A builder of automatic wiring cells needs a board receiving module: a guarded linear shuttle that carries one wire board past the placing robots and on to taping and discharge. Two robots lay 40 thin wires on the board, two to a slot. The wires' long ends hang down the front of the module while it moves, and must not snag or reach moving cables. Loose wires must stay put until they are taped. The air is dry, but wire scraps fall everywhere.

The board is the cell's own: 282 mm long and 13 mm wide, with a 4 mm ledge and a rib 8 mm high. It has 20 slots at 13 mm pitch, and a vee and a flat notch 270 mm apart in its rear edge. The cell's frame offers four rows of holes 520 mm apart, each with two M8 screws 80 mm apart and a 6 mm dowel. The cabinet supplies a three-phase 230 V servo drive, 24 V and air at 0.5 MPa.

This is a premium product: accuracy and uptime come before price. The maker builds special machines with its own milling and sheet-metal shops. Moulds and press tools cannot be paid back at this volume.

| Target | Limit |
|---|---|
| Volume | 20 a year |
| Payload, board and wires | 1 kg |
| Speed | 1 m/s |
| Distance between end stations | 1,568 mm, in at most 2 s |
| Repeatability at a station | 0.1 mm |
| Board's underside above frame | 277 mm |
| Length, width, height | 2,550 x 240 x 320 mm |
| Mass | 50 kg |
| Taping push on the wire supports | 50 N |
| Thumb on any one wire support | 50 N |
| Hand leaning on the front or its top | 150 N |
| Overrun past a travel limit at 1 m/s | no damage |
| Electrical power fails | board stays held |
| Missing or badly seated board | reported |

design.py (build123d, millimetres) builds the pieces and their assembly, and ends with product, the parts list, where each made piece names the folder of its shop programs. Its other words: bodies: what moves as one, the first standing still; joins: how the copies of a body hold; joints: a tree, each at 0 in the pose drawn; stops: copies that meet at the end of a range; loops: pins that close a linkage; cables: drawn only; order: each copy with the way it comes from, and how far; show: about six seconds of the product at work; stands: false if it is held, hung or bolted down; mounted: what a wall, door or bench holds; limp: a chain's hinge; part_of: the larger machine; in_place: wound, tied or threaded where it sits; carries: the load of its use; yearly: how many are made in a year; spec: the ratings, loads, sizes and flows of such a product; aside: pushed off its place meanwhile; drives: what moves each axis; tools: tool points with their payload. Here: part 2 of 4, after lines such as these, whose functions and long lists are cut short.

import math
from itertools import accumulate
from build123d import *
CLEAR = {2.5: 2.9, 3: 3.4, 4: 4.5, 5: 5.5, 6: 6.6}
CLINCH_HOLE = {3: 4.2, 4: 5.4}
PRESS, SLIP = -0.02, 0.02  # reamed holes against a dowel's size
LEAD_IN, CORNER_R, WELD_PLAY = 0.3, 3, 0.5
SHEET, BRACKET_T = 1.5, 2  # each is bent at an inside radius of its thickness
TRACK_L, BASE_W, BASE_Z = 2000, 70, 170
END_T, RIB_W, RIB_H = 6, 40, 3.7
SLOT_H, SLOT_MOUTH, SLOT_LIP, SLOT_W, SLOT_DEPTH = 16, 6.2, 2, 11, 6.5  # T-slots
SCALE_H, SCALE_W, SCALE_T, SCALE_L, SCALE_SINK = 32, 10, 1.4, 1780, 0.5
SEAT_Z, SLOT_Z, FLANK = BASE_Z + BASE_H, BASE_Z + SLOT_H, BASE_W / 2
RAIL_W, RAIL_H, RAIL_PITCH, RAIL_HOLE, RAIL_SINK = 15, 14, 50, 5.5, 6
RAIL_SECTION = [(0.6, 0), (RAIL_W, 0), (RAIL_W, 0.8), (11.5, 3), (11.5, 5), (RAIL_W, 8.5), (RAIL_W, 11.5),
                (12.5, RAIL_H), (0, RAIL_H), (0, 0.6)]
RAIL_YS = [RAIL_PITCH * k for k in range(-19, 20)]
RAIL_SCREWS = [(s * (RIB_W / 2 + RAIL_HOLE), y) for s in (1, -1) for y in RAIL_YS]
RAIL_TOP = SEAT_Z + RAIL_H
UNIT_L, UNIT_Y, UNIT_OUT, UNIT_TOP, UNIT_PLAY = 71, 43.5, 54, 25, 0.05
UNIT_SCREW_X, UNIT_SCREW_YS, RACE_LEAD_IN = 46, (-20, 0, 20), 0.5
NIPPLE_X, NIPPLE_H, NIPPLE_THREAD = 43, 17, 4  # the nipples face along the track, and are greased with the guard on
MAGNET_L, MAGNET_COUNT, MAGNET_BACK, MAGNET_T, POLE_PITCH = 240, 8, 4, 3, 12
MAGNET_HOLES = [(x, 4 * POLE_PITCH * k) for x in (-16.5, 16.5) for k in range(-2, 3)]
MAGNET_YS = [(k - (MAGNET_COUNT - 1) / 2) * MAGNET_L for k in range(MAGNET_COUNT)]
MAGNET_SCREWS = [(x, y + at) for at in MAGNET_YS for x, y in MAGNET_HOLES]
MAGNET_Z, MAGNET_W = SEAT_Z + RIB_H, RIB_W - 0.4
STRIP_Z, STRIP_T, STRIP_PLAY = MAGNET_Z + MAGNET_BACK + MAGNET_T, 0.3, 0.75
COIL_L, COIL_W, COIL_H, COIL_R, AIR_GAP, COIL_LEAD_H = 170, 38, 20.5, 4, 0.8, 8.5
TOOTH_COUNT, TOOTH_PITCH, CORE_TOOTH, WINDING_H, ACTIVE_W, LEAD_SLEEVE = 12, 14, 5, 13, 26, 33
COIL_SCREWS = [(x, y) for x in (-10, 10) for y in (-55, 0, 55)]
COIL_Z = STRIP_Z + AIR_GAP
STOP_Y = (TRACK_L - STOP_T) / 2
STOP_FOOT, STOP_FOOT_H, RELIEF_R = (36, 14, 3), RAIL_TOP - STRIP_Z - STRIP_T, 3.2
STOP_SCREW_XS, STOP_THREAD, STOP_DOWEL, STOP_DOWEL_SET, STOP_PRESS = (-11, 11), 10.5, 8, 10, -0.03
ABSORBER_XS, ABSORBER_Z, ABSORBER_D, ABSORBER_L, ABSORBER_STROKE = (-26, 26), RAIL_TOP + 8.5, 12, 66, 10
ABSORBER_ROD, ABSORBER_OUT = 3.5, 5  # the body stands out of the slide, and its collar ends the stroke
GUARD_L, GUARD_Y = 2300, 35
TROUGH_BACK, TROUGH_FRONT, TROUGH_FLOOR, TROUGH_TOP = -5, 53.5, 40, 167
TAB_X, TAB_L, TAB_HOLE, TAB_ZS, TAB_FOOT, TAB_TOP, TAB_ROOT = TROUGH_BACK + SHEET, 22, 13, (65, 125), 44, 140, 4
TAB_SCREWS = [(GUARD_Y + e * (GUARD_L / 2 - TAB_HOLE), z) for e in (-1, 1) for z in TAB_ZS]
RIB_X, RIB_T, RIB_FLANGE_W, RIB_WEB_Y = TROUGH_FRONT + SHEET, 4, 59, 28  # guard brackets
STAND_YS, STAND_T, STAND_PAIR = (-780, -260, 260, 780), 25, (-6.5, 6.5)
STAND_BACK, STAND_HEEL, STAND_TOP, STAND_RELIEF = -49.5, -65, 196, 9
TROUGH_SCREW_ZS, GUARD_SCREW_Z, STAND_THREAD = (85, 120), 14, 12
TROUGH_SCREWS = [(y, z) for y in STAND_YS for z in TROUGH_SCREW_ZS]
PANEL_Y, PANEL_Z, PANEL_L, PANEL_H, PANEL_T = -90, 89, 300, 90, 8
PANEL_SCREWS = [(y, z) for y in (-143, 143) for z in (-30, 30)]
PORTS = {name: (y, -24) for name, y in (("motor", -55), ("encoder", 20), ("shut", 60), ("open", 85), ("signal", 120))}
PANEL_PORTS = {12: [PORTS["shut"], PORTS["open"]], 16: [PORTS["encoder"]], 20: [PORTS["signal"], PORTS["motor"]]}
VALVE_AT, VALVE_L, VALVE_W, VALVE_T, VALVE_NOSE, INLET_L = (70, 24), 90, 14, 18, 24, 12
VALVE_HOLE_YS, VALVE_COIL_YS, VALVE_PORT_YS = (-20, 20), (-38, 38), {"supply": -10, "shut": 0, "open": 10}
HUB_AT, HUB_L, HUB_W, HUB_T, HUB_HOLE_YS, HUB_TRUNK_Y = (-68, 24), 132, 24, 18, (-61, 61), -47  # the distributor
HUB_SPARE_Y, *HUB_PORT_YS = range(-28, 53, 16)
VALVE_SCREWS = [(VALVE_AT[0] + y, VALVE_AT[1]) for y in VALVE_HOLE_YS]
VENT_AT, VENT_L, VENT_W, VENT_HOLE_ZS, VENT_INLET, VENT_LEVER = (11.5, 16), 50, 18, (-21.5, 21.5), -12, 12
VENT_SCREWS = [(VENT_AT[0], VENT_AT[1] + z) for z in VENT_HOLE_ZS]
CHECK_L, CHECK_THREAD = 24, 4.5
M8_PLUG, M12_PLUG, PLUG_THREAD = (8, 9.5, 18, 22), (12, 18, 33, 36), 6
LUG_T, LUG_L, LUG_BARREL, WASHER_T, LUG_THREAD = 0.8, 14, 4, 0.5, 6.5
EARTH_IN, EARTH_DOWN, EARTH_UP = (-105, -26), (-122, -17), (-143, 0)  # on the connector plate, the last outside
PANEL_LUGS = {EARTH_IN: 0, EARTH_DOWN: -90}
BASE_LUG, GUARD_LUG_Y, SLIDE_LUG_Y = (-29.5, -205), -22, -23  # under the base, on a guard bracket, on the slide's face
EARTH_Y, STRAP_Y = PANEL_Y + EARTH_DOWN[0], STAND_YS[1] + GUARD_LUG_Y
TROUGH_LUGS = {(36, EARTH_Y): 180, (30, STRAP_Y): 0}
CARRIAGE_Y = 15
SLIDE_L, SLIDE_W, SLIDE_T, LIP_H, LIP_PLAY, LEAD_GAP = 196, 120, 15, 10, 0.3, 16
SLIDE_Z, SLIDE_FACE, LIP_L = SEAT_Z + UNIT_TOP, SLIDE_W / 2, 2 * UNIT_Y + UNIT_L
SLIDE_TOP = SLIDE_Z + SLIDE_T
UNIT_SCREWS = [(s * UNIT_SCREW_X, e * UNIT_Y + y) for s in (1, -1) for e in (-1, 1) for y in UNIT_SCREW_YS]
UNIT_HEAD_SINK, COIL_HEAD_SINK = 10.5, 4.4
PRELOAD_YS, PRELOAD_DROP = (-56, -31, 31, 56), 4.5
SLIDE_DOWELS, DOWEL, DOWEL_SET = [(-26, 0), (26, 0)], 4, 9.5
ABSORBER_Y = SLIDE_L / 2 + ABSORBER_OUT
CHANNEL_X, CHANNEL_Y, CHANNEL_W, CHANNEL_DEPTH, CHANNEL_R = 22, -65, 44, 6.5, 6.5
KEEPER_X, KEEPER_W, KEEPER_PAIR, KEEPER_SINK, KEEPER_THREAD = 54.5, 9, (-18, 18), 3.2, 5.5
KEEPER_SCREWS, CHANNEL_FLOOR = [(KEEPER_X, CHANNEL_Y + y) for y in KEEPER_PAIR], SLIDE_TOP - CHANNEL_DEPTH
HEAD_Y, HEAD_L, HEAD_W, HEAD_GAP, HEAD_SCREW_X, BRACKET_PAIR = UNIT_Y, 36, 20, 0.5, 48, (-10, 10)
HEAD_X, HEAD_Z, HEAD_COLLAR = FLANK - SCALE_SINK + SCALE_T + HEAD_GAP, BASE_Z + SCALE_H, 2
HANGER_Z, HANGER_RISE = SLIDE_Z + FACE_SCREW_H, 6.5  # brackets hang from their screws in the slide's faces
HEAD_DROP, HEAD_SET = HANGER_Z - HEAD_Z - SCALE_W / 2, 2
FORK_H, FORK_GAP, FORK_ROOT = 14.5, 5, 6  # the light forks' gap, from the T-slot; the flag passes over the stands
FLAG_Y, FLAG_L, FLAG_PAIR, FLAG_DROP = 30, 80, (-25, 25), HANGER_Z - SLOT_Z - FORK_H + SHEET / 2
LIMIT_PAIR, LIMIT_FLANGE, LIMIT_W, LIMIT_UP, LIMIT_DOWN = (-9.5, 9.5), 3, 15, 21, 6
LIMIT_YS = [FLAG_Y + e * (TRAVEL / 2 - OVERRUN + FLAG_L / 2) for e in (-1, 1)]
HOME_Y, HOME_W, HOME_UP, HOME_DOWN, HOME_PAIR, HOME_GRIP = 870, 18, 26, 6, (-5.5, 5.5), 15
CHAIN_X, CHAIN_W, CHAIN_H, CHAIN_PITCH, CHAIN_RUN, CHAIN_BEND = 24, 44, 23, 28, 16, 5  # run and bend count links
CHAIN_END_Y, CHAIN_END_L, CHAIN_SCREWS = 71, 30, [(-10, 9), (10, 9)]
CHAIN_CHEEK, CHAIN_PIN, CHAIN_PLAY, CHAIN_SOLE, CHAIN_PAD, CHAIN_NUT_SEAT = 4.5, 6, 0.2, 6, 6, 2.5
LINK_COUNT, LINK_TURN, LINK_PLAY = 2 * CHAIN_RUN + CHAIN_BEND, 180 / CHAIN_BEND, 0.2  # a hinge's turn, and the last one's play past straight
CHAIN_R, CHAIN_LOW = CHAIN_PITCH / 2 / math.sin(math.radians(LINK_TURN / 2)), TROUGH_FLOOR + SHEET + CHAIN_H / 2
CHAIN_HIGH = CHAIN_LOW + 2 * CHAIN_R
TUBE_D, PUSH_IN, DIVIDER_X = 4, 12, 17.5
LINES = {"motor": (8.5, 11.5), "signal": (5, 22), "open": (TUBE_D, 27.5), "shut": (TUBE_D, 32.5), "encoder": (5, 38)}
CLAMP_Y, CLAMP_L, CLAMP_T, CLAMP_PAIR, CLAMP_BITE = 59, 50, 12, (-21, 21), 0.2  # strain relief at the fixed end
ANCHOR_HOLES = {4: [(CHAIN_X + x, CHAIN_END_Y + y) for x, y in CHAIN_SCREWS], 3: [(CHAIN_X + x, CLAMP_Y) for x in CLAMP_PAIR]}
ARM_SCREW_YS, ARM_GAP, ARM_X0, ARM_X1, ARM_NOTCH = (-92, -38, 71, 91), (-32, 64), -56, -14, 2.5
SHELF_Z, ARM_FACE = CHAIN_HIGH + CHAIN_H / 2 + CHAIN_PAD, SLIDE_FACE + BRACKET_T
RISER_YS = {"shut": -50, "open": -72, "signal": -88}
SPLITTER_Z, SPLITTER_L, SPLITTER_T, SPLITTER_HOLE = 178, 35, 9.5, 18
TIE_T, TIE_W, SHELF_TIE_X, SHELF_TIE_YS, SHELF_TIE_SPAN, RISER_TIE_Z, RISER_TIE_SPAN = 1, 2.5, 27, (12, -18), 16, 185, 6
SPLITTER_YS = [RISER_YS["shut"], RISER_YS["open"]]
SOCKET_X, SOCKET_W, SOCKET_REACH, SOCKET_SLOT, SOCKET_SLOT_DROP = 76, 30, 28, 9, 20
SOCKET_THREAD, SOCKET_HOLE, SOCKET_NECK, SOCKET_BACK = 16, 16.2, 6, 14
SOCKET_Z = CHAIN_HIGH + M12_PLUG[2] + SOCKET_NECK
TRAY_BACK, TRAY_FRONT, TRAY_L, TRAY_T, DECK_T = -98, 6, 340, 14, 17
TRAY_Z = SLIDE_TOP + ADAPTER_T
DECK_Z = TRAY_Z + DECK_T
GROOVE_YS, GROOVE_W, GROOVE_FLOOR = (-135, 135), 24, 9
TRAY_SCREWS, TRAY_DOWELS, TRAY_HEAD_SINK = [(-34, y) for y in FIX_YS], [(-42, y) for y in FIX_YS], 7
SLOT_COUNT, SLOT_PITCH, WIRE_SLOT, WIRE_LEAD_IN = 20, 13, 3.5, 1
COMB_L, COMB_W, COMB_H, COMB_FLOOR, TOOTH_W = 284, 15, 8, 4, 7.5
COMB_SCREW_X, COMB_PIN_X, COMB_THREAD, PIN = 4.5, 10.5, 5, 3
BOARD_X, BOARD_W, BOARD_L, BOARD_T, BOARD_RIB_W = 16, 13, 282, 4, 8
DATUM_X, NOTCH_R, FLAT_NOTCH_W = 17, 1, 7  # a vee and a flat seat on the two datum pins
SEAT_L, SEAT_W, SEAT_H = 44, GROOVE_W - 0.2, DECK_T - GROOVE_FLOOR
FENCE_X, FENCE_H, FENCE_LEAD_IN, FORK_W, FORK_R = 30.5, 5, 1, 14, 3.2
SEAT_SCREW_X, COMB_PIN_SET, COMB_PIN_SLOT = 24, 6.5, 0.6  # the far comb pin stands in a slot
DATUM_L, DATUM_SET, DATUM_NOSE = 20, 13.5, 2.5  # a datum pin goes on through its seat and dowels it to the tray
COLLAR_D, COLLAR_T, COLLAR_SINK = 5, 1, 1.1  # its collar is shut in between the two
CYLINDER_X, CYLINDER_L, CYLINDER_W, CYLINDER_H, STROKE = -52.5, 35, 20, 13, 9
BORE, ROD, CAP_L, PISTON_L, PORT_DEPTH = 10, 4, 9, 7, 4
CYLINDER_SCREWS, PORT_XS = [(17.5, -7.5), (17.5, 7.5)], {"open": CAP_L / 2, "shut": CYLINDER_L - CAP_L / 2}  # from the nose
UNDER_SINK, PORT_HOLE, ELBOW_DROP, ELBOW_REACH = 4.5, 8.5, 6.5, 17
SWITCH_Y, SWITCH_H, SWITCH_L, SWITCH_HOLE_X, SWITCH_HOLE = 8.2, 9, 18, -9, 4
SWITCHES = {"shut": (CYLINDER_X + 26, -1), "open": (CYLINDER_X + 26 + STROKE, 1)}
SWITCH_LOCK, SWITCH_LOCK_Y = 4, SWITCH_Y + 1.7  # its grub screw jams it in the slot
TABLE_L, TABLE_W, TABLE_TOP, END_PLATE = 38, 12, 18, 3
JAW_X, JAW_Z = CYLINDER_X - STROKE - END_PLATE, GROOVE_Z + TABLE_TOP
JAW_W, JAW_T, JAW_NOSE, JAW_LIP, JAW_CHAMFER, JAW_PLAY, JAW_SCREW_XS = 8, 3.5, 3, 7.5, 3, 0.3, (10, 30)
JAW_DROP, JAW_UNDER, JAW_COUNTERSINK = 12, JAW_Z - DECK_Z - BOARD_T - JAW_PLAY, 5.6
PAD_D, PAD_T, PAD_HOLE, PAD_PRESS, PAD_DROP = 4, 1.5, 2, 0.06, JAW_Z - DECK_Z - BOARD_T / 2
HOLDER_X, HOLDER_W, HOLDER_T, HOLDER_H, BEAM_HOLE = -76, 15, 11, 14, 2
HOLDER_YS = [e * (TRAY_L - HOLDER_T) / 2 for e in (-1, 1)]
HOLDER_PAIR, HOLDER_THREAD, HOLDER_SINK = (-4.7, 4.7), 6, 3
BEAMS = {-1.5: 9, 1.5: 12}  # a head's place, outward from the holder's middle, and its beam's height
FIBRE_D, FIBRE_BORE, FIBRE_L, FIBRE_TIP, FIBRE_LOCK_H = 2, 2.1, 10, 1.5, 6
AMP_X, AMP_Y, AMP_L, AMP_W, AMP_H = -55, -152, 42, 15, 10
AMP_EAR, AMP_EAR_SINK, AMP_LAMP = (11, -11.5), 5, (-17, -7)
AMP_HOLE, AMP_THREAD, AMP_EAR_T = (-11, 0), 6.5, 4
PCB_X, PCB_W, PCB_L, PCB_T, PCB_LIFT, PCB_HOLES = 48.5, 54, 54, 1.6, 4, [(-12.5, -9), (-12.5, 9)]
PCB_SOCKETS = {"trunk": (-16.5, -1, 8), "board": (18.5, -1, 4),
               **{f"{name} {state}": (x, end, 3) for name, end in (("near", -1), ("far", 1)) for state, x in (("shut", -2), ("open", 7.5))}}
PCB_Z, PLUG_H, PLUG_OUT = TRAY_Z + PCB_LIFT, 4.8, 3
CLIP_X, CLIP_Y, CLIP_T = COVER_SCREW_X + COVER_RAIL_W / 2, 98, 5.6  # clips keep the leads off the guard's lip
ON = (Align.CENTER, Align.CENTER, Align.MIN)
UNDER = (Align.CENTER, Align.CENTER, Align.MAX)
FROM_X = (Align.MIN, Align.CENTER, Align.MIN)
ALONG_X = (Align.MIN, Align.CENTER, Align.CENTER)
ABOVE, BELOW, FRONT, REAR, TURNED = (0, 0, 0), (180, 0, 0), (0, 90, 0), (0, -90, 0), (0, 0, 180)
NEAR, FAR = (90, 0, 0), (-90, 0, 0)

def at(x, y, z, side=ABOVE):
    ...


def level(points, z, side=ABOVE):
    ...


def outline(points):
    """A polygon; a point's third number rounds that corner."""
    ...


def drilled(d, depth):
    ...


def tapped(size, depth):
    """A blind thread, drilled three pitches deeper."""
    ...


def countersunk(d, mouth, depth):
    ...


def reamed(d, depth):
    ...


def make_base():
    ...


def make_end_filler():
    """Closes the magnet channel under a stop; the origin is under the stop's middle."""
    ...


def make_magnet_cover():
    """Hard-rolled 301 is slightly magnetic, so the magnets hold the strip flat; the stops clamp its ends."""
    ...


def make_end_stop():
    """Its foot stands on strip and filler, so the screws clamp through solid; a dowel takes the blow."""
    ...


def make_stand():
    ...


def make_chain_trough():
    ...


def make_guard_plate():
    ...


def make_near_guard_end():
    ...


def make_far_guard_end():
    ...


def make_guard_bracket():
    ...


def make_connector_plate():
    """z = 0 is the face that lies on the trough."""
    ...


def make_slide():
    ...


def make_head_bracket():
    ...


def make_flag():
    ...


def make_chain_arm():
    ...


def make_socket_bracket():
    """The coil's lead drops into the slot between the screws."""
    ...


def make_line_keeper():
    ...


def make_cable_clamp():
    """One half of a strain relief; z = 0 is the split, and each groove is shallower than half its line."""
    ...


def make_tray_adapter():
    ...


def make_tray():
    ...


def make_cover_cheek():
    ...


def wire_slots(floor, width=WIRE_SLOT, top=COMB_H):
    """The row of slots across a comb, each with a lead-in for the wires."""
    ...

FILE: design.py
def board_outline():
    near, far = GROOVE_YS
    vee = DATUM_X - BOARD_X + PIN / 2 / math.sin(math.radians(45))
    flat, half = DATUM_X - BOARD_X + PIN / 2, FLAT_NOTCH_W / 2
    return outline([(0, -BOARD_L / 2), (BOARD_W, -BOARD_L / 2), (BOARD_W, BOARD_L / 2), (0, BOARD_L / 2),
                    (0, far + half), (flat, far + half, NOTCH_R), (flat, far - half, NOTCH_R), (0, far - half),
                    (0, near + vee), (vee, near, NOTCH_R), (0, near - vee)])


def make_wire_board():
    """The workpiece: a slotted rib for 20 pairs of wires, and a ledge for the tape."""
    with BuildPart() as board:
        extrude(board_outline(), BOARD_T)
        Box(BOARD_RIB_W, SLOT_COUNT * SLOT_PITCH, COMB_H, align=FROM_X)
        extrude(Plane.YZ * wire_slots(COMB_FLOOR + SHEET), BOARD_RIB_W, mode=Mode.SUBTRACT)
    return board.part


def seat_outline():
    side = [(0, SEAT_W / 2), (SEAT_L, SEAT_W / 2), (SEAT_L, FORK_W / 2), (FENCE_X - FORK_R, FORK_W / 2, FORK_R)]
    return outline(side + [(p[0], -p[1], *p[2:]) for p in side[::-1]])


def make_board_seat():
    """Carries one end of the comb bar and of the board; the jaw works between its two fences."""
    with BuildPart() as seat:
        extrude(seat_outline(), SEAT_H + FENCE_H)
        with Locations((0, 0, SEAT_H)):
            Box(FENCE_X, SEAT_W, FENCE_H, align=FROM_X, mode=Mode.SUBTRACT)
        chamfer(seat.edges().filter_by(Axis.Y).group_by(Axis.Z)[-1].group_by(Axis.X)[0], FENCE_LEAD_IN)
        with Locations((COMB_SCREW_X, 0, SEAT_H)):
            drilled(CLEAR[3], SEAT_H)
        with Locations((COMB_PIN_X, 0, SEAT_H), (DATUM_X, 0, SEAT_H)):
            reamed(PIN + PRESS, SEAT_H)
        with Locations((SEAT_SCREW_X, 0, SEAT_H)):
            drilled(3, SEAT_H)
    return seat.part


def make_jaw():
    """Hooks over the cylinder's end plate; its lip reaches over the board."""
    with BuildPart() as jaw:
        extrude(Plane.XZ * outline([(0, 0), (TABLE_L, 0), (TABLE_L, JAW_T), (-JAW_LIP, JAW_T), (-JAW_LIP, -JAW_UNDER),
                                    (-JAW_NOSE, -JAW_UNDER), (-JAW_NOSE, -JAW_DROP), (0, -JAW_DROP)]), JAW_W / 2, both=True)
        chamfer(jaw.edges().filter_by(Axis.Y).group_by(Axis.Z)[-1].sort_by(Axis.X)[0], JAW_CHAMFER)
        with Locations([(x, 0, JAW_T) for x in JAW_SCREW_XS]):
            countersunk(CLEAR[2.5], JAW_COUNTERSINK, JAW_T)
        with Locations(at(-JAW_NOSE, 0, -PAD_DROP, REAR)):
            drilled(PAD_HOLE, JAW_NOSE)
    return jaw.part


def make_jaw_pad():
    """A button whose spigot is pressed into the jaw's nose."""
    with BuildPart() as pad:
        Cylinder(PAD_D / 2, PAD_T, align=ON)
        Cylinder((PAD_HOLE + PAD_PRESS) / 2, JAW_NOSE - 0.5, align=UNDER)
        chamfer(pad.edges().group_by(Axis.Z)[0], LEAD_IN)
    return pad.part


def make_fibre_holder():
    """+y faces outward; the outer head looks over the inner one."""
    with BuildPart() as holder:
        Box(HOLDER_W, HOLDER_T, HOLDER_H, align=ON)
        with Locations([at(0, y, 0, BELOW) for y in BEAMS]):
            drilled(FIBRE_BORE, HOLDER_H)
        with Locations([at(x, 0, 0, BELOW) for x in HOLDER_PAIR]):
            tapped(2.5, HOLDER_THREAD)
        with Locations([at(0, HOLDER_T / 2, beam, FAR) for beam in BEAMS.values()]):
            drilled(BEAM_HOLE, HOLDER_T)
        with Locations(at(0, HOLDER_T / 2, FIBRE_LOCK_H, FAR)):
            drilled(2.5, HOLDER_T)
    return holder.part


def make_junction_board():
    with BuildPart() as board:
        with BuildSketch():
            Rectangle(PCB_W, PCB_L)
            with Locations(PCB_HOLES):
                Circle(3.2 / 2, mode=Mode.SUBTRACT)
        extrude(amount=PCB_T)
    return board.part


# ---- Bought units: their sizes are those of their class and fit this track, not one maker's part numbers
def make_rail():
    with BuildPart() as rail:
        extrude(Plane.XZ * outline(RAIL_SECTION), TRACK_L / 2, both=True)
        ends = rail.edges().filter_by(Plane.XZ)
        chamfer(ends.filter_by(lambda edge: edge.center().X > RAIL_W * 3 / 4 and edge.center().Z > 4), RACE_LEAD_IN)
        with Locations([(RAIL_HOLE, y, RAIL_H) for y in RAIL_YS]):
            drilled(CLEAR[4], RAIL_H)
            drilled(7.5, RAIL_SINK)
    return rail.part


def make_ball_unit():
    """A steel body between two return caps, whose wipers lead the rail in; the origin is the rail's."""
    out, cap, p = UNIT_OUT - RIB_W / 2, 8, UNIT_PLAY
    races = [(12.5 + p, RAIL_H), (15.5 + p, 11), (15.5 + p, 9), (12 + p, 5.5), (12 + p, 4)]
    with BuildPart() as unit:
        extrude(Plane.XZ * outline(races + [(out, 4), (out, UNIT_TOP), (12.5 + p, UNIT_TOP)]), UNIT_L / 2 - cap, both=True)
        extrude(Plane.XZ * outline(races + [(out - 1, 4, 2), (out - 1, UNIT_TOP - 1, 2), (12.5 + p, UNIT_TOP - 1)]),
                UNIT_L / 2, both=True)
        ends = unit.edges().filter_by(lambda edge: abs(edge.center().Y) > UNIT_L / 2 - 0.1)
        chamfer(ends.filter_by(lambda edge: edge.center().X < RAIL_W + 1), RACE_LEAD_IN)
        with Locations([at(NIPPLE_X - RIB_W / 2, e * UNIT_L / 2, NIPPLE_H, side) for e, side in ((-1, NEAR), (1, FAR))]):
            drilled(3, NIPPLE_THREAD)
        with Locations([(UNIT_SCREW_X - RIB_W / 2, y, UNIT_TOP) for y in UNIT_SCREW_YS]):
            drilled(4, 8)
    return unit.part


def make_grease_nipple():
    with BuildPart() as nipple:
        extrude(hexagon(5, 0), 2)
        Cylinder(1.7, 5, align=ON)
        Cylinder(1.5, NIPPLE_THREAD - 1, align=UNDER)
    return nipple.part


def make_magnet_plate():
    with BuildPart() as plate:
        Box(MAGNET_W, MAGNET_L - 0.2, MAGNET_BACK, align=ON)
        with Locations((0, 0, MAGNET_BACK)):
            with GridLocations(0, POLE_PITCH, 1, MAGNET_L // POLE_PITCH):
                Box(ACTIVE_W, POLE_PITCH - 2, MAGNET_T, align=ON)
            with Locations(MAGNET_HOLES):
                drilled(CLEAR[3], MAGNET_BACK)
    return plate.part


def make_motor_core():
    """Laminated back iron with twelve teeth, which span fourteen poles."""
    with BuildPart() as core:
        with BuildSketch(Plane.XY.offset(COIL_H)):
            RectangleRounded(COIL_W, COIL_L, COIL_R)
        extrude(amount=WINDING_H - COIL_H)
        with GridLocations(0, TOOTH_PITCH, 1, TOOTH_COUNT):
            Box(ACTIVE_W, CORE_TOOTH, WINDING_H, align=ON)
        with Locations(level(COIL_SCREWS, COIL_H)):
            drilled(4, 6)
    return core.part


def make_motor_winding():
    """A potted coil on each tooth, and the stiff sleeve that carries the lead out over the rail."""
    with BuildPart() as winding:
        with BuildSketch(Plane.XY.offset(WINDING_H)):
            with GridLocations(0, TOOTH_PITCH, 1, TOOTH_COUNT):
                RectangleRounded(COIL_W, TOOTH_PITCH, COIL_R)
                Rectangle(ACTIVE_W, CORE_TOOTH, mode=Mode.SUBTRACT)
        extrude(amount=0.5 - WINDING_H)
        with Locations(at(COIL_W / 2 + LEAD_SLEEVE, 0, COIL_LEAD_H, FRONT)):
            Cylinder(4.3, LEAD_SLEEVE + 5, align=UNDER)
    return winding.part


def make_scale():
    with BuildPart() as tape:
        Box(SCALE_T, SCALE_L, SCALE_W, align=ALONG_X)
    return tape.part


def make_read_head():
    with BuildPart() as head:
        with BuildSketch():
            RectangleRounded(HEAD_W, HEAD_L, 1, align=(Align.MIN, Align.CENTER))
            with Locations([(HEAD_SCREW_X - HEAD_X, y) for y in BRACKET_PAIR]):
                SlotOverall(CLEAR[3] + 1.5, CLEAR[3], mode=Mode.SUBTRACT)
        extrude(amount=SCALE_W / 2, both=True)
        with Locations(at(HEAD_W, 0, 0, FRONT)):
            Cylinder(4.5, HEAD_COLLAR, align=ON)
            Cylinder(M8_PLUG[0] / 2, HEAD_COLLAR + PLUG_THREAD, align=ON)
    return head.part


def light_fork(reach, width):
    with Locations((-FORK_ROOT, 0, FORK_H)):
        Box(reach, width, FORK_GAP, align=(Align.MAX, Align.CENTER, Align.CENTER), mode=Mode.SUBTRACT)


def make_limit_sensor():
    with BuildPart() as sensor:
        with Locations((-LIMIT_FLANGE, 0)):
            Box(LIMIT_FLANGE, 26, 2 * LIMIT_DOWN, align=ALONG_X)
        with Locations((-LIMIT_W, 0, -LIMIT_DOWN)):
            Box(LIMIT_W, 12.5, LIMIT_UP + LIMIT_DOWN, align=FROM_X)
        light_fork(LIMIT_W, 12.5)
        with Locations([at(-LIMIT_FLANGE, y, 0, REAR) for y in LIMIT_PAIR]):
            drilled(CLEAR[3], LIMIT_FLANGE)
    return sensor.part


def make_home_sensor():
    with BuildPart() as sensor:
        with Locations((-HOME_W, 0, -HOME_DOWN)):
            Box(HOME_W, HOME_W, HOME_UP + HOME_DOWN, align=FROM_X)
        fillet(sensor.edges().filter_by(Axis.Z), 0.4)
        light_fork(HOME_W, HOME_W)
        with Locations([at(-HOME_W, y, 0, REAR) for y in HOME_PAIR]):
            drilled(CLEAR[3], HOME_W)
            drilled(5.9, HOME_W - HOME_GRIP)
    return sensor.part


def make_shock_absorber():
    """z = 0 is the stop collar; the rod stands out at its full stroke."""
    with BuildPart() as absorber:
        Cylinder(ABSORBER_D / 2, ABSORBER_L, align=UNDER)
        chamfer(absorber.edges().filter_by(GeomType.CIRCLE), 0.6)
        Cylinder(ABSORBER_ROD / 2, ABSORBER_STROKE, align=ON)
    return absorber.part


def chain_cheeks(length, pins, holes):
    """Both cheeks from y = 0 to length. Inner leaves with a pin, and outer leaves with a hole, lap over those of the neighbours."""
    leaf, eye = (CHAIN_CHEEK - CHAIN_PLAY) / 2, CHAIN_H / 2
    with BuildPart() as cheeks:
        outside, inside = Plane.YZ.offset(CHAIN_W / 2), Plane.YZ.offset(CHAIN_W / 2 - CHAIN_CHEEK)
        for plane, amount, eyes, sockets in ((outside, -leaf, holes, pins), (inside, leaf, pins, holes), (inside, CHAIN_CHEEK, [], pins + holes)):
            start = eye + CHAIN_PLAY if 0 in sockets else 0
            end = length - eye - CHAIN_PLAY if length in sockets else length
            with BuildSketch(plane):
                with Locations((start, 0)):
                    Rectangle(end - start, CHAIN_H, align=(Align.MIN, Align.CENTER))
                for y in eyes:
                    with Locations((y, 0)):
                        Circle(eye)
                        if y in holes:
                            Circle(CHAIN_PIN / 2 + 0.05, mode=Mode.SUBTRACT)
            extrude(amount=amount)
        for y in pins:
            with Locations(at(CHAIN_W / 2, y, 0, FRONT)):
                Cylinder(CHAIN_PIN / 2, CHAIN_CHEEK, align=UNDER)
        mirror(about=Plane.YZ)
    return cheeks.part


def nut_pocket():
    """A screw hole with a pocket for its nut behind it."""
    with BuildPart() as pocket:
        Cylinder(CLEAR[4] / 2, CHAIN_NUT_SEAT, align=UNDER)
        extrude(hexagon(7.2, -CHAIN_NUT_SEAT), CHAIN_NUT_SEAT - CHAIN_SOLE - CHAIN_PAD)
    return pocket.part


def chain_bracket(pins, holes):
    """An end bracket; the origin is its mouth, on the chain's centre line."""
    cheeks = chain_cheeks(CHAIN_END_L, pins, holes)
    with BuildPart() as end:
        add(cheeks)
        with Locations((0, 0, -CHAIN_H / 2)):
            Box(CHAIN_W, CHAIN_END_L - CHAIN_H / 2 - CHAIN_PLAY, CHAIN_SOLE, align=(Align.CENTER, Align.MIN, Align.MIN))
    return end.part


def make_chain_anchor():
    bracket, pocket = chain_bracket([CHAIN_END_L], []), nut_pocket()
    with BuildPart() as anchor:
        add(bracket)
        with Locations(level(CHAIN_SCREWS, -CHAIN_H / 2, BELOW)):
            add(pocket, mode=Mode.SUBTRACT)
    return anchor.part


def make_chain_end():
    """The moving end: a bracket that hangs by its pad, with a tie comb that grips each line."""
    tongue, top, bracket, pocket = 16, CHAIN_H / 2 + CHAIN_PAD, chain_bracket([], [CHAIN_END_L]), nut_pocket()
    with BuildPart() as end:
        add(bracket, rotation=(0, 180, 0))
        with Locations((0, -tongue, CHAIN_H / 2)):
            Box(CHAIN_W, tongue + CHAIN_END_L - CHAIN_H / 2 - CHAIN_PLAY, CHAIN_PAD, align=(Align.CENTER, Align.MIN, Align.MIN))
        with BuildSketch(Plane.XZ.offset(tongue)):
            with Locations((0, top)):
                Rectangle(CHAIN_W - CHAIN_CHEEK, top + CHAIN_SOLE, align=(Align.CENTER, Align.MAX))
            for d, x in LINES.values():
                with Locations((x - CHAIN_X, 0)):
                    Circle(d / 2, mode=Mode.SUBTRACT)
        extrude(amount=-tongue / 2)
        with Locations(level(CHAIN_SCREWS, top)):
            add(pocket, mode=Mode.SUBTRACT)
    return end.part


def make_chain_link():
    """The origin is the hinge with the link before."""
    # The lugs that stop each hinge at straight and at its full turn are left out
    bar, cheeks = 2.5, chain_cheeks(CHAIN_PITCH, [CHAIN_PITCH], [0])
    with BuildPart() as link:
        add(cheeks)
        with BuildSketch(Plane.XZ.offset(-CHAIN_H / 2 - CHAIN_PLAY)):
            with GridLocations(0, CHAIN_H - bar, 1, 2):
                Rectangle(CHAIN_W - 2 * CHAIN_CHEEK, bar)
            with Locations((DIVIDER_X - CHAIN_X, 0)):
                Rectangle(1.5, CHAIN_H)
        extrude(amount=-8)
    return link.part


def chain_pins():
    """(y, z) of each hinge, from the anchor to the moving end."""
    run = [CARRIAGE_Y + CHAIN_END_Y + CHAIN_END_L + k * CHAIN_PITCH for k in range(CHAIN_RUN + 1)]
    turn = [math.radians(k * LINK_TURN) for k in range(1, CHAIN_BEND)]
    bend = [(run[-1] + CHAIN_R * math.sin(a), CHAIN_LOW + CHAIN_R * (1 - math.cos(a))) for a in turn]
    return [(y, CHAIN_LOW) for y in run] + bend + [(y, CHAIN_HIGH) for y in run[::-1]]


def chain_bends(shift=0.0):
    """The angle at each link's hinge, with the shuttle moved by shift; the bend rolls half as far."""
    def swept(links):
        bent = min(max(links, 0), CHAIN_BEND)
        return LINK_TURN * bent * (links - bent / 2)

    lying = CHAIN_RUN + shift / 2 / CHAIN_PITCH
    slopes = [swept(k + 1 - lying) - swept(k - lying) for k in range(-1, LINK_COUNT)]
    return [b - a for a, b in zip(slopes, slopes[1:])]


def dovetail(play=0.0):
    """The guide on top of a clamp cylinder."""
    side = [(2 + play, CYLINDER_H), (3 + play, CYLINDER_H + 1.5 + play)]
    return Plane.YZ * outline(side + [(-y, z) for y, z in side[::-1]])


def make_cylinder_body():
    """The ports are in the solid ends, beyond the bore; the fixing threads lie beside it."""
    with BuildPart() as body:
        Box(CYLINDER_L, CYLINDER_W, CYLINDER_H, align=FROM_X)
        chamfer(body.edges().filter_by(Axis.X).group_by(Axis.Z)[-1], 2)
        extrude(dovetail(), CYLINDER_L)
        with Locations(at(0, 0, CYLINDER_H / 2, REAR)):
            drilled(ROD + 0.1, CAP_L)
        with Locations(at(CAP_L, 0, CYLINDER_H / 2, REAR)):
            drilled(BORE, CYLINDER_L - 2 * CAP_L)
        with Locations([at(x, 0, PORT_DEPTH - 0.7, side) for x, side in zip(PORT_XS.values(), (REAR, FRONT))]):
            drilled(1.2, CAP_L / 2)
        with Locations([(0, s * CYLINDER_W / 2, SWITCH_H) for s in (-1, 1)]):
            Box(CYLINDER_L, 3, 2.2, align=ALONG_X, mode=Mode.SUBTRACT)
        with Locations([at(CYLINDER_L, s * SWITCH_Y, SWITCH_H, FRONT) for s in (-1, 1)]):
            drilled(3, CYLINDER_L)
        with Locations(level(CYLINDER_SCREWS + [(x, 0) for x in PORT_XS.values()], 0, BELOW)):
            drilled(3, PORT_DEPTH)
    return body.part


def make_cylinder_table():
    """Table, end plate, rod and piston, in the body's frame, with the clamp shut."""
    with BuildPart() as table:
        with Locations((-STROKE - END_PLATE, 0, CYLINDER_H + 0.2)):
            Box(TABLE_L, TABLE_W, TABLE_TOP - CYLINDER_H - 0.2, align=FROM_X)
        extrude(dovetail(0.05), TABLE_L, both=True, mode=Mode.SUBTRACT)
        with Locations((-STROKE - END_PLATE, 0, 2.5)):
            Box(END_PLATE, TABLE_W, TABLE_TOP - 2.5, align=FROM_X)
        with Locations(at(CYLINDER_L - CAP_L - STROKE, 0, CYLINDER_H / 2, FRONT)):
            Cylinder(BORE / 2 - 0.03, PISTON_L, align=UNDER)
            Cylinder(ROD / 2, CYLINDER_L - CAP_L, align=UNDER)
        with Locations([(JAW_X - CYLINDER_X + x, 0, TABLE_TOP) for x in JAW_SCREW_XS]):
            drilled(2.5, 4)
    return table.part


def make_clamp_switch():
    with BuildPart() as switch:
        Cylinder(1.5, SWITCH_L, align=UNDER)
        with Locations(at(0, -2, -SWITCH_LOCK, NEAR)):
            drilled(2, 4)
    return switch.part


def make_flow_control():
    """A swivel elbow with its hexagon and needle at the outer end; the push-in mouth faces +x."""
    with BuildPart() as elbow:
        Cylinder(1.5, 2.5, align=ON)
        Cylinder(3.8, ELBOW_DROP + 4.5, align=UNDER)
        extrude(hexagon(6, -ELBOW_DROP - 4.5), -3.5)
        Cylinder(2.5, 22, align=UNDER)
        with Locations(at(ELBOW_REACH, 0, -ELBOW_DROP, FRONT)):
            Cylinder(3.7, ELBOW_REACH, align=UNDER)
            drilled(TUBE_D + 0.2, PUSH_IN)
            drilled(1.2, ELBOW_REACH + 1)
        with Locations((0, 0, 2.5)):
            drilled(1.4, ELBOW_DROP + 3.5)
    return elbow.part


def make_air_splitter():
    """A push-in Y; z = 0 is the mouth of its stem."""
    with BuildPart() as splitter:
        Cylinder(SPLITTER_T / 2 - 0.3, SPLITTER_L / 2, align=ON)
        with BuildSketch(Plane.XY.offset(SPLITTER_L)):
            SlotOverall(2 * SPLITTER_T, SPLITTER_T, rotation=90)
        extrude(amount=PUSH_IN - SPLITTER_L)
        with Locations(at(0, 0, 0, BELOW), *[at(0, s * SPLITTER_T / 2, SPLITTER_L) for s in (-1, 1)]):
            drilled(TUBE_D + 0.2, PUSH_IN)
        with Locations(at(SPLITTER_T / 2, 0, SPLITTER_HOLE, FRONT)):
            drilled(CLEAR[3], SPLITTER_T)
    return splitter.part


def make_valve():
    """Two solenoids and the spool between them, with push-in ports P, A and B on top."""
    with BuildPart() as valve:
        Box(50, 15, VALVE_T, align=ON)
        Box(VALVE_L, VALVE_W, VALVE_T - 2, align=ON)
        with Locations([(y, 0, VALVE_NOSE) for y in VALVE_PORT_YS.values()]):
            Cylinder(4.2, VALVE_NOSE - VALVE_T, align=UNDER)
            drilled(TUBE_D + 0.2, PUSH_IN)
        with Locations([(y, 0, VALVE_T) for y in VALVE_HOLE_YS]):
            drilled(CLEAR[3], VALVE_T)
    return valve.part


def make_vent_valve():
    """x points up: a threaded inlet, a push-in outlet and the hand lever."""
    with BuildPart() as valve:
        Box(VENT_L, VENT_W, VALVE_T, align=ON)
        with Locations((0, 0, VALVE_NOSE)):
            Cylinder(4.2, VALVE_NOSE - VALVE_T, align=UNDER)
            drilled(TUBE_D + 0.2, PUSH_IN)
        with Locations((VENT_LEVER, 0, VALVE_T)):
            Cylinder(4.5, 4, align=ON)
        with Locations(at(VENT_LEVER, 0, VALVE_T - 2, (15, 0, 0))):
            Cylinder(2, 22, align=ON)
        with Locations((VENT_INLET, 0, VALVE_T)):
            drilled(5, CHECK_THREAD + 1.5)
        with Locations([(x, 0, VALVE_T) for x in VENT_HOLE_ZS]):
            drilled(CLEAR[3], VALVE_T)
    return valve.part


def make_non_return_valve():
    """Its hexagon stands clear of the hand valve's outlet; the supply's tube goes in at the outer end."""
    with BuildPart() as valve:
        Cylinder(4.2, CHECK_L, align=ON)
        extrude(hexagon(9, 7), 5)
        Cylinder(5 / 2, CHECK_THREAD, align=UNDER)
        with Locations((0, 0, CHECK_L)):
            drilled(TUBE_D + 0.2, PUSH_IN)
    return valve.part


def make_socket(thread, barrel, length, poles):
    """A keyed panel socket that screws into the connector plate."""
    with BuildPart() as socket:
        with BuildSketch():
            RegularPolygon(thread / 2 + 2, 6, major_radius=False)
        extrude(amount=4)
        Cylinder(thread / 2, PANEL_T, align=UNDER)
        Cylinder(barrel / 2, length, align=ON)
        with BuildSketch(Plane.XY.offset(length)):
            Circle(barrel / 2 - 1.5)
            with PolarLocations(barrel / 4.5, poles, 90 + 180 / poles):
                Circle(0.4, mode=Mode.SUBTRACT)
            with Locations((0, barrel / 2 - 1.5)):
                Circle(0.8, mode=Mode.SUBTRACT)
        extrude(amount=-8, mode=Mode.SUBTRACT)
    return socket.part


def make_air_inlet():
    with BuildPart() as inlet:
        extrude(hexagon(15, 0), 5)
        Cylinder(4.5, INLET_L, align=ON)
        Cylinder(6, PANEL_T, align=UNDER)
        with Locations(at(0, 0, INLET_L), at(0, 0, -PANEL_T, BELOW)):
            drilled(TUBE_D + 0.2, PANEL_T)
        Hole(1.4)
    return inlet.part


def make_distributor():
    """Six M8 ports, the spare one capped, and the M12 socket of the trunk to the cabinet."""
    with BuildPart() as hub:
        with BuildSketch():
            RectangleRounded(HUB_L, HUB_W, CORNER_R)
        extrude(amount=HUB_T)
        with Locations((HUB_TRUNK_Y, 0, HUB_T)):
            Cylinder(6, 12, align=ON)
        with Locations((HUB_TRUNK_Y, 0, HUB_T + 12)):
            drilled(9, 8)
        with Locations((HUB_SPARE_Y, 0, HUB_T)):
            Cylinder(5, 4, align=ON)
        with Locations([(y, 0, HUB_T) for y in HUB_PORT_YS]):
            drilled(M8_PLUG[0], PLUG_THREAD + 1)
        with Locations([(y, 0, HUB_T) for y in HUB_HOLE_YS]):
            drilled(CLEAR[3], HUB_T)
    return hub.part


def make_plug(thread, body, nose, tail, male=False):
    """A keyed angled plug with its coupling screw or nut; z = 0 is its mouth, and its lead leaves toward +x."""
    with BuildPart() as plug:
        Cylinder(body / 2, nose + body / 2, align=ON)
        with Locations(at(tail, 0, nose, FRONT)):
            Cylinder(body / 2 - 1, tail, align=UNDER)
        if male:
            Cylinder(thread / 2, PLUG_THREAD, align=UNDER)
        else:
            Cylinder(thread / 2, PLUG_THREAD + 1, align=ON, mode=Mode.SUBTRACT)
    return plug.part


def make_coil_socket():
    """z = 0 lies on its bracket; its back is closed round the coil's lead."""
    with BuildPart() as socket:
        extrude(hexagon(18, 0), 6)
        Cylinder(7, SOCKET_BACK, align=ON)
        Cylinder(SOCKET_THREAD / 2, BRACKET_T + SOCKET_NECK, align=UNDER)
        Cylinder(M12_PLUG[0] / 2, BRACKET_T + SOCKET_NECK + PLUG_THREAD, align=UNDER)
    return socket.part


def make_cable_tie(span):
    """It passes through a sheet, whose far face is z = 0, and round the lines on the near face."""
    low = BRACKET_T + LINES["signal"][0]
    with BuildPart() as tie:
        with BuildSketch(Plane.XZ):
            with Locations((0, -low / 2)):
                RectangleRounded(span + 2 * TIE_T, low + 2 * TIE_T, TIE_T)
                Rectangle(span, low, mode=Mode.SUBTRACT)
        extrude(amount=TIE_W / 2, both=True)
        with Locations((0, 0, -low)):
            Box(4.5, 4.5, 3.5, align=UNDER)
    return tie.part


def make_earth_lug():
    with BuildPart() as lug:
        Cylinder(4.5, LUG_T, align=ON)
        Box(LUG_L, LUG_BARREL, LUG_T, align=FROM_X)
        with Locations((LUG_L / 2, 0)):
            Box(LUG_L / 2, LUG_BARREL, LUG_BARREL, align=FROM_X)
        Hole(4.3 / 2)
    return lug.part


def make_lead_clip():
    with BuildPart() as clip:
        Box(CLIP_T, 12, 11, align=ALONG_X)
        with Locations((CLIP_T / 2, 0)):
            Box(2.6, 12, 8, mode=Mode.SUBTRACT)
            Box(1.4, 12, 6, align=ON, mode=Mode.SUBTRACT)
    return clip.part


def make_fibre_head():
    with BuildPart() as head:
        Cylinder(FIBRE_D / 2, FIBRE_L, align=UNDER)
        chamfer(head.edges().group_by(Axis.Z)[-1], LEAD_IN)
    return head.part


def make_datum_pin():
    with BuildPart() as pin:
        Cylinder(PIN / 2, DATUM_L, align=ON)
        chamfer(pin.edges().group_by(Axis.Z)[0], LEAD_IN)
        chamfer(pin.edges().group_by(Axis.Z)[-1], DATUM_NOSE, PIN / 3, reference=pin.faces().filter_by(GeomType.CYLINDER)[0])
        with Locations((0, 0, DATUM_SET - SEAT_H)):
            Cylinder(COLLAR_D / 2, COLLAR_T, align=UNDER)
    return pin.part


def make_fibre_amplifier():
    with BuildPart() as amplifier:
        Box(AMP_L, AMP_W, AMP_H, align=UNDER)
        chamfer(amplifier.edges().group_by(Axis.Z)[0], 1)
        with Locations(at(AMP_LAMP[0], -AMP_W / 2, AMP_LAMP[1], NEAR)):
            Cylinder(1.5, 0.6, align=ON)
        with BuildSketch():
            with Locations((AMP_EAR[0], AMP_EAR[1] + 3)):
                SlotCenterToCenter(6, 7, rotation=90)
        extrude(amount=-AMP_EAR_T)
        with Locations(AMP_EAR):
            drilled(CLEAR[3], AMP_EAR_T)
        with Locations(AMP_HOLE):
            drilled(CLEAR[3], AMP_H)
    return amplifier.part


def make_board_socket(ways):
    """A keyed side-entry JST PH header with its plug; the mouth faces -y."""
    with BuildPart() as socket:
        Box(2 * ways + 1.9, 7.6, PLUG_H, align=(Align.CENTER, Align.MIN, Align.MIN))
        with Locations((0, 0, 0.4)):
            Box(2 * ways + 1, PLUG_OUT, PLUG_H - 0.8, align=(Align.CENTER, Align.MAX, Align.MIN))
    return socket.part


def make_spacer():
    with BuildPart() as spacer:
        Cylinder(3, PCB_LIFT, align=ON)
        Hole(1.6)
    return spacer.part


# ---- Standard fasteners
CAP_HEAD = {2.5: (4.5, 2), 3: (5.5, 2.5), 4: (7, 3), 5: (8.5, 4), 6: (10, 5)}  # diameter, key
SMALL_KEY = {2.5: 1.5, 3: 2, 4: 2.5, 5: 3}


def hexagon(flats, z):
    with BuildSketch(Plane.XY.offset(z)) as sketch:
        RegularPolygon(flats / 2, 6, major_radius=False)
    return sketch.sketch


def shank(d, length):
    return [(0, -length), (0.38 * d, -length), (d / 2, 0.12 * d - length)]

def make_cap_screw(d, length):
    head, key = CAP_HEAD[d]
    with BuildPart() as screw:
        revolve(Plane.XZ * outline(shank(d, length) + [(d / 2, 0), (head / 2, 0), (head / 2, 0.9 * d), (head / 2 - 0.1 * d, d), (0, d)]))
        extrude(hexagon(key, d), -0.55 * d, mode=Mode.SUBTRACT)
    return screw.part


def make_button_screw(d, length):
    with BuildPart() as screw:
        with BuildSketch(Plane.XZ):
            with BuildLine():
                rim, crown = (0.95 * d, 0.08 * d), (0.39 * d, 0.55 * d)
                Polyline(crown, (0, crown[1]), *shank(d, length), (d / 2, 0), (rim[0], 0), rim)
                RadiusArc(crown, rim, 1.1 * d)
            make_face()
        revolve()
        extrude(hexagon(SMALL_KEY[d], crown[1]), -0.35 * d, mode=Mode.SUBTRACT)
    return screw.part


def make_countersunk_screw(d, length):
    with BuildPart() as screw:
        revolve(Plane.XZ * outline(shank(d, length) + [(d / 2, -0.62 * d), (1.12 * d, 0), (0, 0)]))
        extrude(hexagon(SMALL_KEY[d], 0), -0.44 * d, mode=Mode.SUBTRACT)
    return screw.part


def make_set_screw(d, length):
    with BuildPart() as screw:
        revolve(Plane.XZ * outline(shank(d, length) + [(d / 2, 0), (0, 0)]))
        extrude(hexagon(d / 2, 0), -0.39 * length, mode=Mode.SUBTRACT)
    return screw.part


def make_dowel(d, length):
    with BuildPart() as dowel:
        Cylinder(d / 2, length, align=ON)
        chamfer(dowel.edges().filter_by(GeomType.CIRCLE), d / 10)
    return dowel.part


def make_nut(d):
    flats, high = {3: (5.5, 2.4), 4: (7, 3.2), 12: (14, 4), 16: (19, 3)}[d]
    with BuildPart() as nut:
        extrude(hexagon(flats, 0), high)
        Hole(d / 2)
    return nut.part


def make_lock_nut():
    with BuildPart() as nut:
        add(make_nut(3))
        Cylinder(2.5, 4, align=ON)
        Hole(1.5)
    return nut.part


def make_toothed_washer():
    with BuildPart() as washer:
        Cylinder(4, WASHER_T, align=ON)
        Hole(4.3 / 2)
    return washer.part


def make_clinch_nut(d):
    across, high = {3: (6.3, 1.5), 4: (7.9, 2)}[d]
    with BuildPart() as nut:
        Cylinder(across / 2, high, align=ON)
        Cylinder(CLINCH_HOLE[d] / 2, 0.9, align=UNDER)
        Hole(d / 2)
    return nut.part


def make_slot_nut(d):
    """For a 6 mm T-slot; z = 0 bears under the lips."""
    with BuildPart() as nut:
        Box(9.8, 10, 4, align=UNDER)
        Box(SLOT_MOUTH - 0.3, 10, 1.5, align=ON)
        Hole(d / 2)
    return nut.part


def on_panel(place, out=0.0):
    """A place on the connector plate's inner face, with z pointing into the trough."""
    return Location(Plane.YZ.offset(TROUGH_BACK + out)) * at(PANEL_Y + place[0], PANEL_Z + place[1], 0)


if __name__ == "__main__":
    car = at(0, CARRIAGE_Y, 0)
    both_ends = [at(0, 0, 0, TURNED), at(0, 0, 0)]
    outside, upward = at(0, 0, -PANEL_T, BELOW), Rot(Z=-90)
    earth_points = [*[on_panel(place) * Rot(Z=turn) for place, turn in PANEL_LUGS.items()], on_panel(EARTH_UP) * outside * upward,
                    *[at(x, y, TROUGH_FLOOR + SHEET, (0, 0, turn)) for (x, y), turn in TROUGH_LUGS.items()],
                    at(*BASE_LUG, BASE_Z, BELOW) * Rot(Z=90), at(RIB_X + RIB_T, STRAP_Y, GUARD_SCREW_Z, FRONT) * Rot(Z=180),
                    car * at(SLIDE_FACE, SLIDE_LUG_Y, HANGER_Z, FRONT)]
    holder_places = [car * at(HOLDER_X, y, TRAY_Z + TRAY_T) * end for y, end in zip(HOLDER_YS, both_ends)]
    absorber_places = [car * end * at(x, 0, ABSORBER_Z, FAR) for end in both_ends for x in ABSORBER_XS]
    nipple_places = [car * at(s * NIPPLE_X, e * LIP_L / 2, SEAT_Z + NIPPLE_H, side) for e, side in ((-1, NEAR), (1, FAR)) for s in (-1, 1)]
    link_places = [at(CHAIN_X, y, z, (slope, 0, 0)) for (y, z), slope in zip(chain_pins(), accumulate(chain_bends()))]
    switch_places = [(x, y, s) for y in GROOVE_YS for x, s in SWITCHES.values()]
    hub, coil_socket = on_panel(HUB_AT) * outside, car * at(SOCKET_X, 0, SOCKET_Z)

    rail, magnet_plate, ball_unit, nipple = make_rail(), make_magnet_plate(), make_ball_unit(), make_grease_nipple()
    stand, end_stop, end_filler, absorber = make_stand(), make_end_stop(), make_end_filler(), make_shock_absorber()
    guard_bracket, cable_clamp, cheek, link = make_guard_bracket(), make_cable_clamp(), make_cover_cheek(), make_chain_link()
    seat, jaw, jaw_pad, holder, datum_pin = make_board_seat(), make_jaw(), make_jaw_pad(), make_fibre_holder(), make_datum_pin()
    cylinder, table, clamp_switch = make_cylinder_body(), make_cylinder_table(), make_clamp_switch()
    flow_control, splitter, air_inlet, fibre_head = make_flow_control(), make_air_splitter(), make_air_inlet(), make_fibre_head()
    limit_sensor, sensor_plug, earth_lug = make_limit_sensor(), make_plug(*M8_PLUG, male=True), make_earth_lug()
    sensor_socket, spacer, lead_clip, shelf_tie = make_board_socket(3), make_spacer(), make_lead_clip(), make_cable_tie(SHELF_TIE_SPAN)
    chain_nut, lock_nut, toothed_washer, sensor_screw = make_nut(4), make_lock_nut(), make_toothed_washer(), make_set_screw(2, 3)
    absorber_nut = make_nut(ABSORBER_D)
    slot_nut = {d: make_slot_nut(d) for d in (3, 5)}
    clinch_nut = {d: make_clinch_nut(d) for d in (3, 4)}
    cap = {size: make_cap_screw(*size) for size in [(2.5, 16), (3, 8), (3, 12), (3, 16), (3, 20), (3, 25), (3, 30), (4, 6), (4, 8),
                                                    (4, 10), (4, 12), (4, 14), (5, 12), (5, 16), (5, 20), (5, 30), (6, 25)]}
    button = {size: make_button_screw(*size) for size in [(2.5, 5), (3, 8), (3, 10), (3, 14), (4, 6), (4, 8), (5, 10)]}
    jaw_screw, preload_screw, fibre_screw = make_countersunk_screw(2.5, 6), make_set_screw(4, 6), make_set_screw(2.5, 3)
    dowel, pin, stop_dowel = make_dowel(DOWEL, 16), make_dowel(PIN, 10), make_dowel(STOP_DOWEL, 26)

    def board_socket(name):
        x, end, _ = PCB_SOCKETS[name]
        return car * at(PCB_X + x, end * PCB_L / 2, PCB_Z + PCB_T, TURNED if end > 0 else ABOVE)

    assembly = Compound(children=[
        at(0, 0, BASE_Z) * make_base(),  # Base-1
        *[at(0, y, 0) * stand for y in STAND_YS],  # Stand
        *[at(SLOT_LIP - FLANK, y + dy, SLOT_Z, REAR) * slot_nut[5] for y in STAND_YS for dy in STAND_PAIR],  # Stand nut
        *[at(STAND_BACK, y + dy, SLOT_Z, REAR) * cap[5, 20] for y in STAND_YS for dy in STAND_PAIR],  # Stand screw
        *[side * at(RIB_W / 2, 0, SEAT_Z) * rail for side in both_ends],  # Rail
        *[place * cap[4, 14] for place in level(RAIL_SCREWS, RAIL_TOP - RAIL_SINK)],  # Rail screw
        *[at(0, y, MAGNET_Z) * magnet_plate for y in MAGNET_YS],  # Magnet plate
        *[place * button[3, 10] for place in level(MAGNET_SCREWS, MAGNET_Z + MAGNET_BACK)],  # Magnet screw
        *[end * at(0, STOP_Y, MAGNET_Z) * end_filler for end in both_ends],  # End filler
        at(0, 0, STRIP_Z) * make_magnet_cover(),  # Magnet cover-1
        *[end * at(0, STOP_Y, RAIL_TOP) * end_stop for end in both_ends],  # End stop
        *[end * at(0, STOP_Y, RAIL_TOP - STOP_FOOT_H + STOP_DOWEL_SET, BELOW) * stop_dowel for end in both_ends],  # Stop dowel
        *[end * at(x, STOP_Y, SEAT_Z - END_T, BELOW) * cap[6, 25] for end in both_ends for x in STOP_SCREW_XS],  # Stop screw
        at(FLANK - SCALE_SINK, HEAD_Y, HEAD_Z) * make_scale(),  # Encoder scale-1
        *[at(-FLANK, y, SLOT_Z) * limit_sensor for y in LIMIT_YS],  # Limit sensor
        *[at(-FLANK - LIMIT_FLANGE, y + dy, SLOT_Z, REAR) * cap[3, 8] for y in LIMIT_YS for dy in LIMIT_PAIR],  # Limit screw
        *[at(SLOT_LIP - FLANK, y + dy, SLOT_Z, REAR) * slot_nut[3] for y in LIMIT_YS for dy in LIMIT_PAIR],  # Sensor nut
        at(-FLANK, HOME_Y, SLOT_Z) * make_home_sensor(),  # Home sensor-1
        *[at(-FLANK - HOME_GRIP, HOME_Y + y, SLOT_Z, REAR) * cap[3, 20] for y in HOME_PAIR],  # Home screw
        *[at(SLOT_LIP - FLANK, HOME_Y + y, SLOT_Z, REAR) * slot_nut[3] for y in HOME_PAIR],  # Sensor nut

        at(0, 0, 0) * make_chain_trough(),  # Chain trough-1
        *[at(TROUGH_BACK + SHEET, y, z, FRONT) * button[5, 10] for y, z in TROUGH_SCREWS],  # Trough screw
        *[place * clinch_nut[4] for place in level(TROUGH_LUGS, TROUGH_FLOOR, BELOW)],  # Trough nut
        at(0, GUARD_Y, 0) * make_guard_plate(),  # Guard plate-1
        at(0, GUARD_Y - GUARD_L / 2, 0) * make_near_guard_end(),  # Near guard end-1
        at(0, GUARD_Y + GUARD_L / 2, 0) * make_far_guard_end(),  # Far guard end-1
        *[at(0, y, 0) * guard_bracket for y in STAND_YS],  # Guard bracket
        *[at(RIB_X + RIB_T, y + dy, GUARD_SCREW_Z, FRONT) * cap[5, 16] for y in STAND_YS for dy in STAND_PAIR],  # Guard screw
        *[at(TAB_X + SHEET, y, z, FRONT) * clinch_nut[4] for y, z in TAB_SCREWS],  # Tab nut
        *[at(TROUGH_BACK, y, z, REAR) * button[4, 6] for y, z in TAB_SCREWS],  # Tab screw

        on_panel((0, 0)) * make_connector_plate(),  # Connector plate-1
        *[on_panel(place, SHEET) * button[4, 8] for place in PANEL_SCREWS],  # Panel screw
        on_panel(PORTS["signal"]) * outside * make_socket(20, 16, 16, 8),  # Signal socket-1
        on_panel(PORTS["encoder"]) * outside * make_socket(16, 12, 16, 12),  # Encoder socket-1
        on_panel(PORTS["motor"]) * outside * make_socket(20, 17, 22, 7),  # Motor socket-1
        *[on_panel(place) * outside * air_inlet for place in PANEL_PORTS[12]],  # Air inlet
        on_panel(VALVE_AT) * outside * make_valve(),  # Valve-1
        *[on_panel(place) * outside * at(0, 0, VALVE_T) * cap[3, 25] for place in VALVE_SCREWS],  # Valve screw
        on_panel(VENT_AT) * outside * upward * make_vent_valve(),  # Vent valve-1
        *[on_panel(place) * outside * at(0, 0, VALVE_T) * cap[3, 25] for place in VENT_SCREWS],  # Vent screw
        on_panel(VENT_AT) * outside * upward * at(VENT_INLET, 0, VALVE_T) * make_non_return_valve(),  # Non-return valve-1
        hub * make_distributor(),  # Distributor-1
        *[hub * at(y, 0, HUB_T) * cap[3, 25] for y in HUB_HOLE_YS],  # Distributor screw
        *[hub * at(y, 0, HUB_T) * upward * sensor_plug for y in HUB_PORT_YS],  # Sensor plug
        *[place * toothed_washer for place in earth_points],  # Earth washer
        *[place * at(0, 0, WASHER_T) * earth_lug for place in earth_points],  # Earth lug
        *[place * at(0, 0, WASHER_T + LUG_T) * cap[4, 6] for place in earth_points],  # Earth screw

        car * at(CHAIN_X, CHAIN_END_Y, CHAIN_LOW) * make_chain_anchor(),  # Chain anchor-1
        *[place * link for place in link_places],  # Chain link
        car * at(CHAIN_X, CHAIN_END_Y, CHAIN_HIGH) * make_chain_end(),  # Chain end-1
        *[car * place * button[4, 8] for place in level(ANCHOR_HOLES[4], TROUGH_FLOOR, BELOW)],  # Chain screw
        *[car * place * button[4, 8] for place in level(ANCHOR_HOLES[4], SHELF_Z + BRACKET_T)],  # Chain screw
        *[car * place * chain_nut for place in level(ANCHOR_HOLES[4], TROUGH_FLOOR + SHEET + CHAIN_NUT_SEAT)],  # Chain nut
        *[car * place * chain_nut for place in level(ANCHOR_HOLES[4], SHELF_Z - CHAIN_NUT_SEAT, BELOW)],  # Chain nut
        *[car * at(CHAIN_X, CLAMP_Y, CHAIN_LOW, side) * cable_clamp for side in (ABOVE, BELOW)],  # Cable clamp
        *[car * place * cap[3, 30] for place in level(ANCHOR_HOLES[3], TROUGH_FLOOR, BELOW)],  # Relief screw
        *[car * place * lock_nut for place in level(ANCHOR_HOLES[3], CHAIN_LOW + CHAIN_H / 2)],  # Relief nut

        car * at(0, 0, SLIDE_Z) * make_slide(),  # Slide-1
        *[car * side * at(RIB_W / 2, y, SEAT_Z) * ball_unit for side in both_ends for y in (-UNIT_Y, UNIT_Y)],  # Ball unit
        *[car * place * cap[4, 10] for place in level(UNIT_SCREWS, SLIDE_TOP - UNIT_HEAD_SINK)],  # Unit screw
        *[car * at(SLIDE_FACE, y, SLIDE_Z - PRELOAD_DROP, FRONT) * preload_screw for y in PRELOAD_YS],  # Preload screw
        *[place * nipple for place in nipple_places],  # Grease nipple
        *[place * at(0, 0, ABSORBER_Y) * absorber for place in absorber_places],  # Shock absorber
        *[place * at(0, 0, SLIDE_L / 2) * absorber_nut for place in absorber_places],  # Absorber nut
        car * at(0, 0, COIL_Z) * make_motor_core(),  # Motor core-1
        car * at(0, 0, COIL_Z) * make_motor_winding(),  # Motor winding-1
        *[car * place * cap[4, 8] for place in level(COIL_SCREWS, SLIDE_TOP - COIL_HEAD_SINK)],  # Coil screw
        *[car * place * dowel for place in level(SLIDE_DOWELS, SLIDE_TOP - DOWEL_SET)],  # Slide dowel
        car * at(SLIDE_FACE, HEAD_Y, HANGER_Z) * make_head_bracket(),  # Head bracket-1
        car * at(HEAD_X, HEAD_Y, HEAD_Z) * make_read_head(),  # Read head-1
        *[car * at(HEAD_SCREW_X, HEAD_Y + y, HANGER_Z - HEAD_DROP + BRACKET_T) * clinch_nut[3] for y in BRACKET_PAIR],  # Head nut
        *[car * at(HEAD_SCREW_X, HEAD_Y + y, HEAD_Z - SCALE_W / 2, BELOW) * button[3, 14] for y in BRACKET_PAIR],  # Head screw
        *[car * at(SLIDE_FACE + BRACKET_T, HEAD_Y + y, HANGER_Z, FRONT) * cap[3, 8] for y in BRACKET_PAIR],  # Bracket screw
        car * at(HEAD_X + HEAD_W + HEAD_COLLAR, HEAD_Y, HEAD_Z, FRONT) * make_plug(*M8_PLUG),  # Encoder plug-1
        car * at(-SLIDE_FACE, FLAG_Y, HANGER_Z, TURNED) * make_flag(),  # Flag-1
        *[car * at(-SLIDE_FACE - SHEET, FLAG_Y + y, HANGER_Z, REAR) * cap[3, 8] for y in FLAG_PAIR],  # Bracket screw
        car * at(SLIDE_FACE, 0, HANGER_Z) * make_socket_bracket(),  # Socket bracket-1
        *[car * at(SLIDE_FACE + BRACKET_T, y, HANGER_Z, FRONT) * cap[3, 8] for y in BRACKET_PAIR],  # Bracket screw
        coil_socket * at(0, 0, BRACKET_T) * make_coil_socket(),  # Coil socket-1
        coil_socket * at(0, 0, 0, BELOW) * make_nut(SOCKET_THREAD),  # Socket nut-1
        coil_socket * at(0, 0, -SOCKET_NECK, (0, 180, 0)) * make_plug(*M12_PLUG),  # Motor plug-1
        car * at(SLIDE_FACE, 0, HANGER_Z) * make_chain_arm(),  # Chain arm-1
        *[car * at(ARM_FACE, y, HANGER_Z, FRONT) * cap[4, 8] for y in ARM_SCREW_YS],  # Arm screw
        *[car * at(ARM_FACE + SPLITTER_T / 2, y, SPLITTER_Z) * splitter for y in SPLITTER_YS],  # Air splitter
        *[car * at(SLIDE_FACE, y, SPLITTER_Z + SPLITTER_HOLE, REAR) * clinch_nut[3] for y in SPLITTER_YS],  # Splitter nut
        *[car * at(ARM_FACE + SPLITTER_T, y, SPLITTER_Z + SPLITTER_HOLE, FRONT) * button[3, 14] for y in SPLITTER_YS],  # Splitter screw
        *[car * at(SHELF_TIE_X, y, SHELF_Z + BRACKET_T) * shelf_tie for y in SHELF_TIE_YS],  # Shelf tie
        car * at(SLIDE_FACE, RISER_YS["signal"], RISER_TIE_Z, REAR) * upward * make_cable_tie(RISER_TIE_SPAN),  # Riser tie-1
        car * at(KEEPER_X, CHANNEL_Y, CHANNEL_FLOOR) * make_line_keeper(),  # Line keeper-1
        *[car * place * cap[3, 8] for place in level(KEEPER_SCREWS, SLIDE_TOP - KEEPER_SINK)],  # Keeper screw

        car * at(0, 0, SLIDE_TOP) * make_tray_adapter(),  # Tray adapter-1
        car * at(0, 0, TRAY_Z) * make_tray(),  # Tray-1
        *[car * place * dowel for place in level(TRAY_DOWELS, TRAY_Z - DOWEL_SET)],  # Tray dowel
        *[car * place * cap[5, 30] for place in level(TRAY_SCREWS, DECK_Z - TRAY_HEAD_SINK)],  # Tray screw
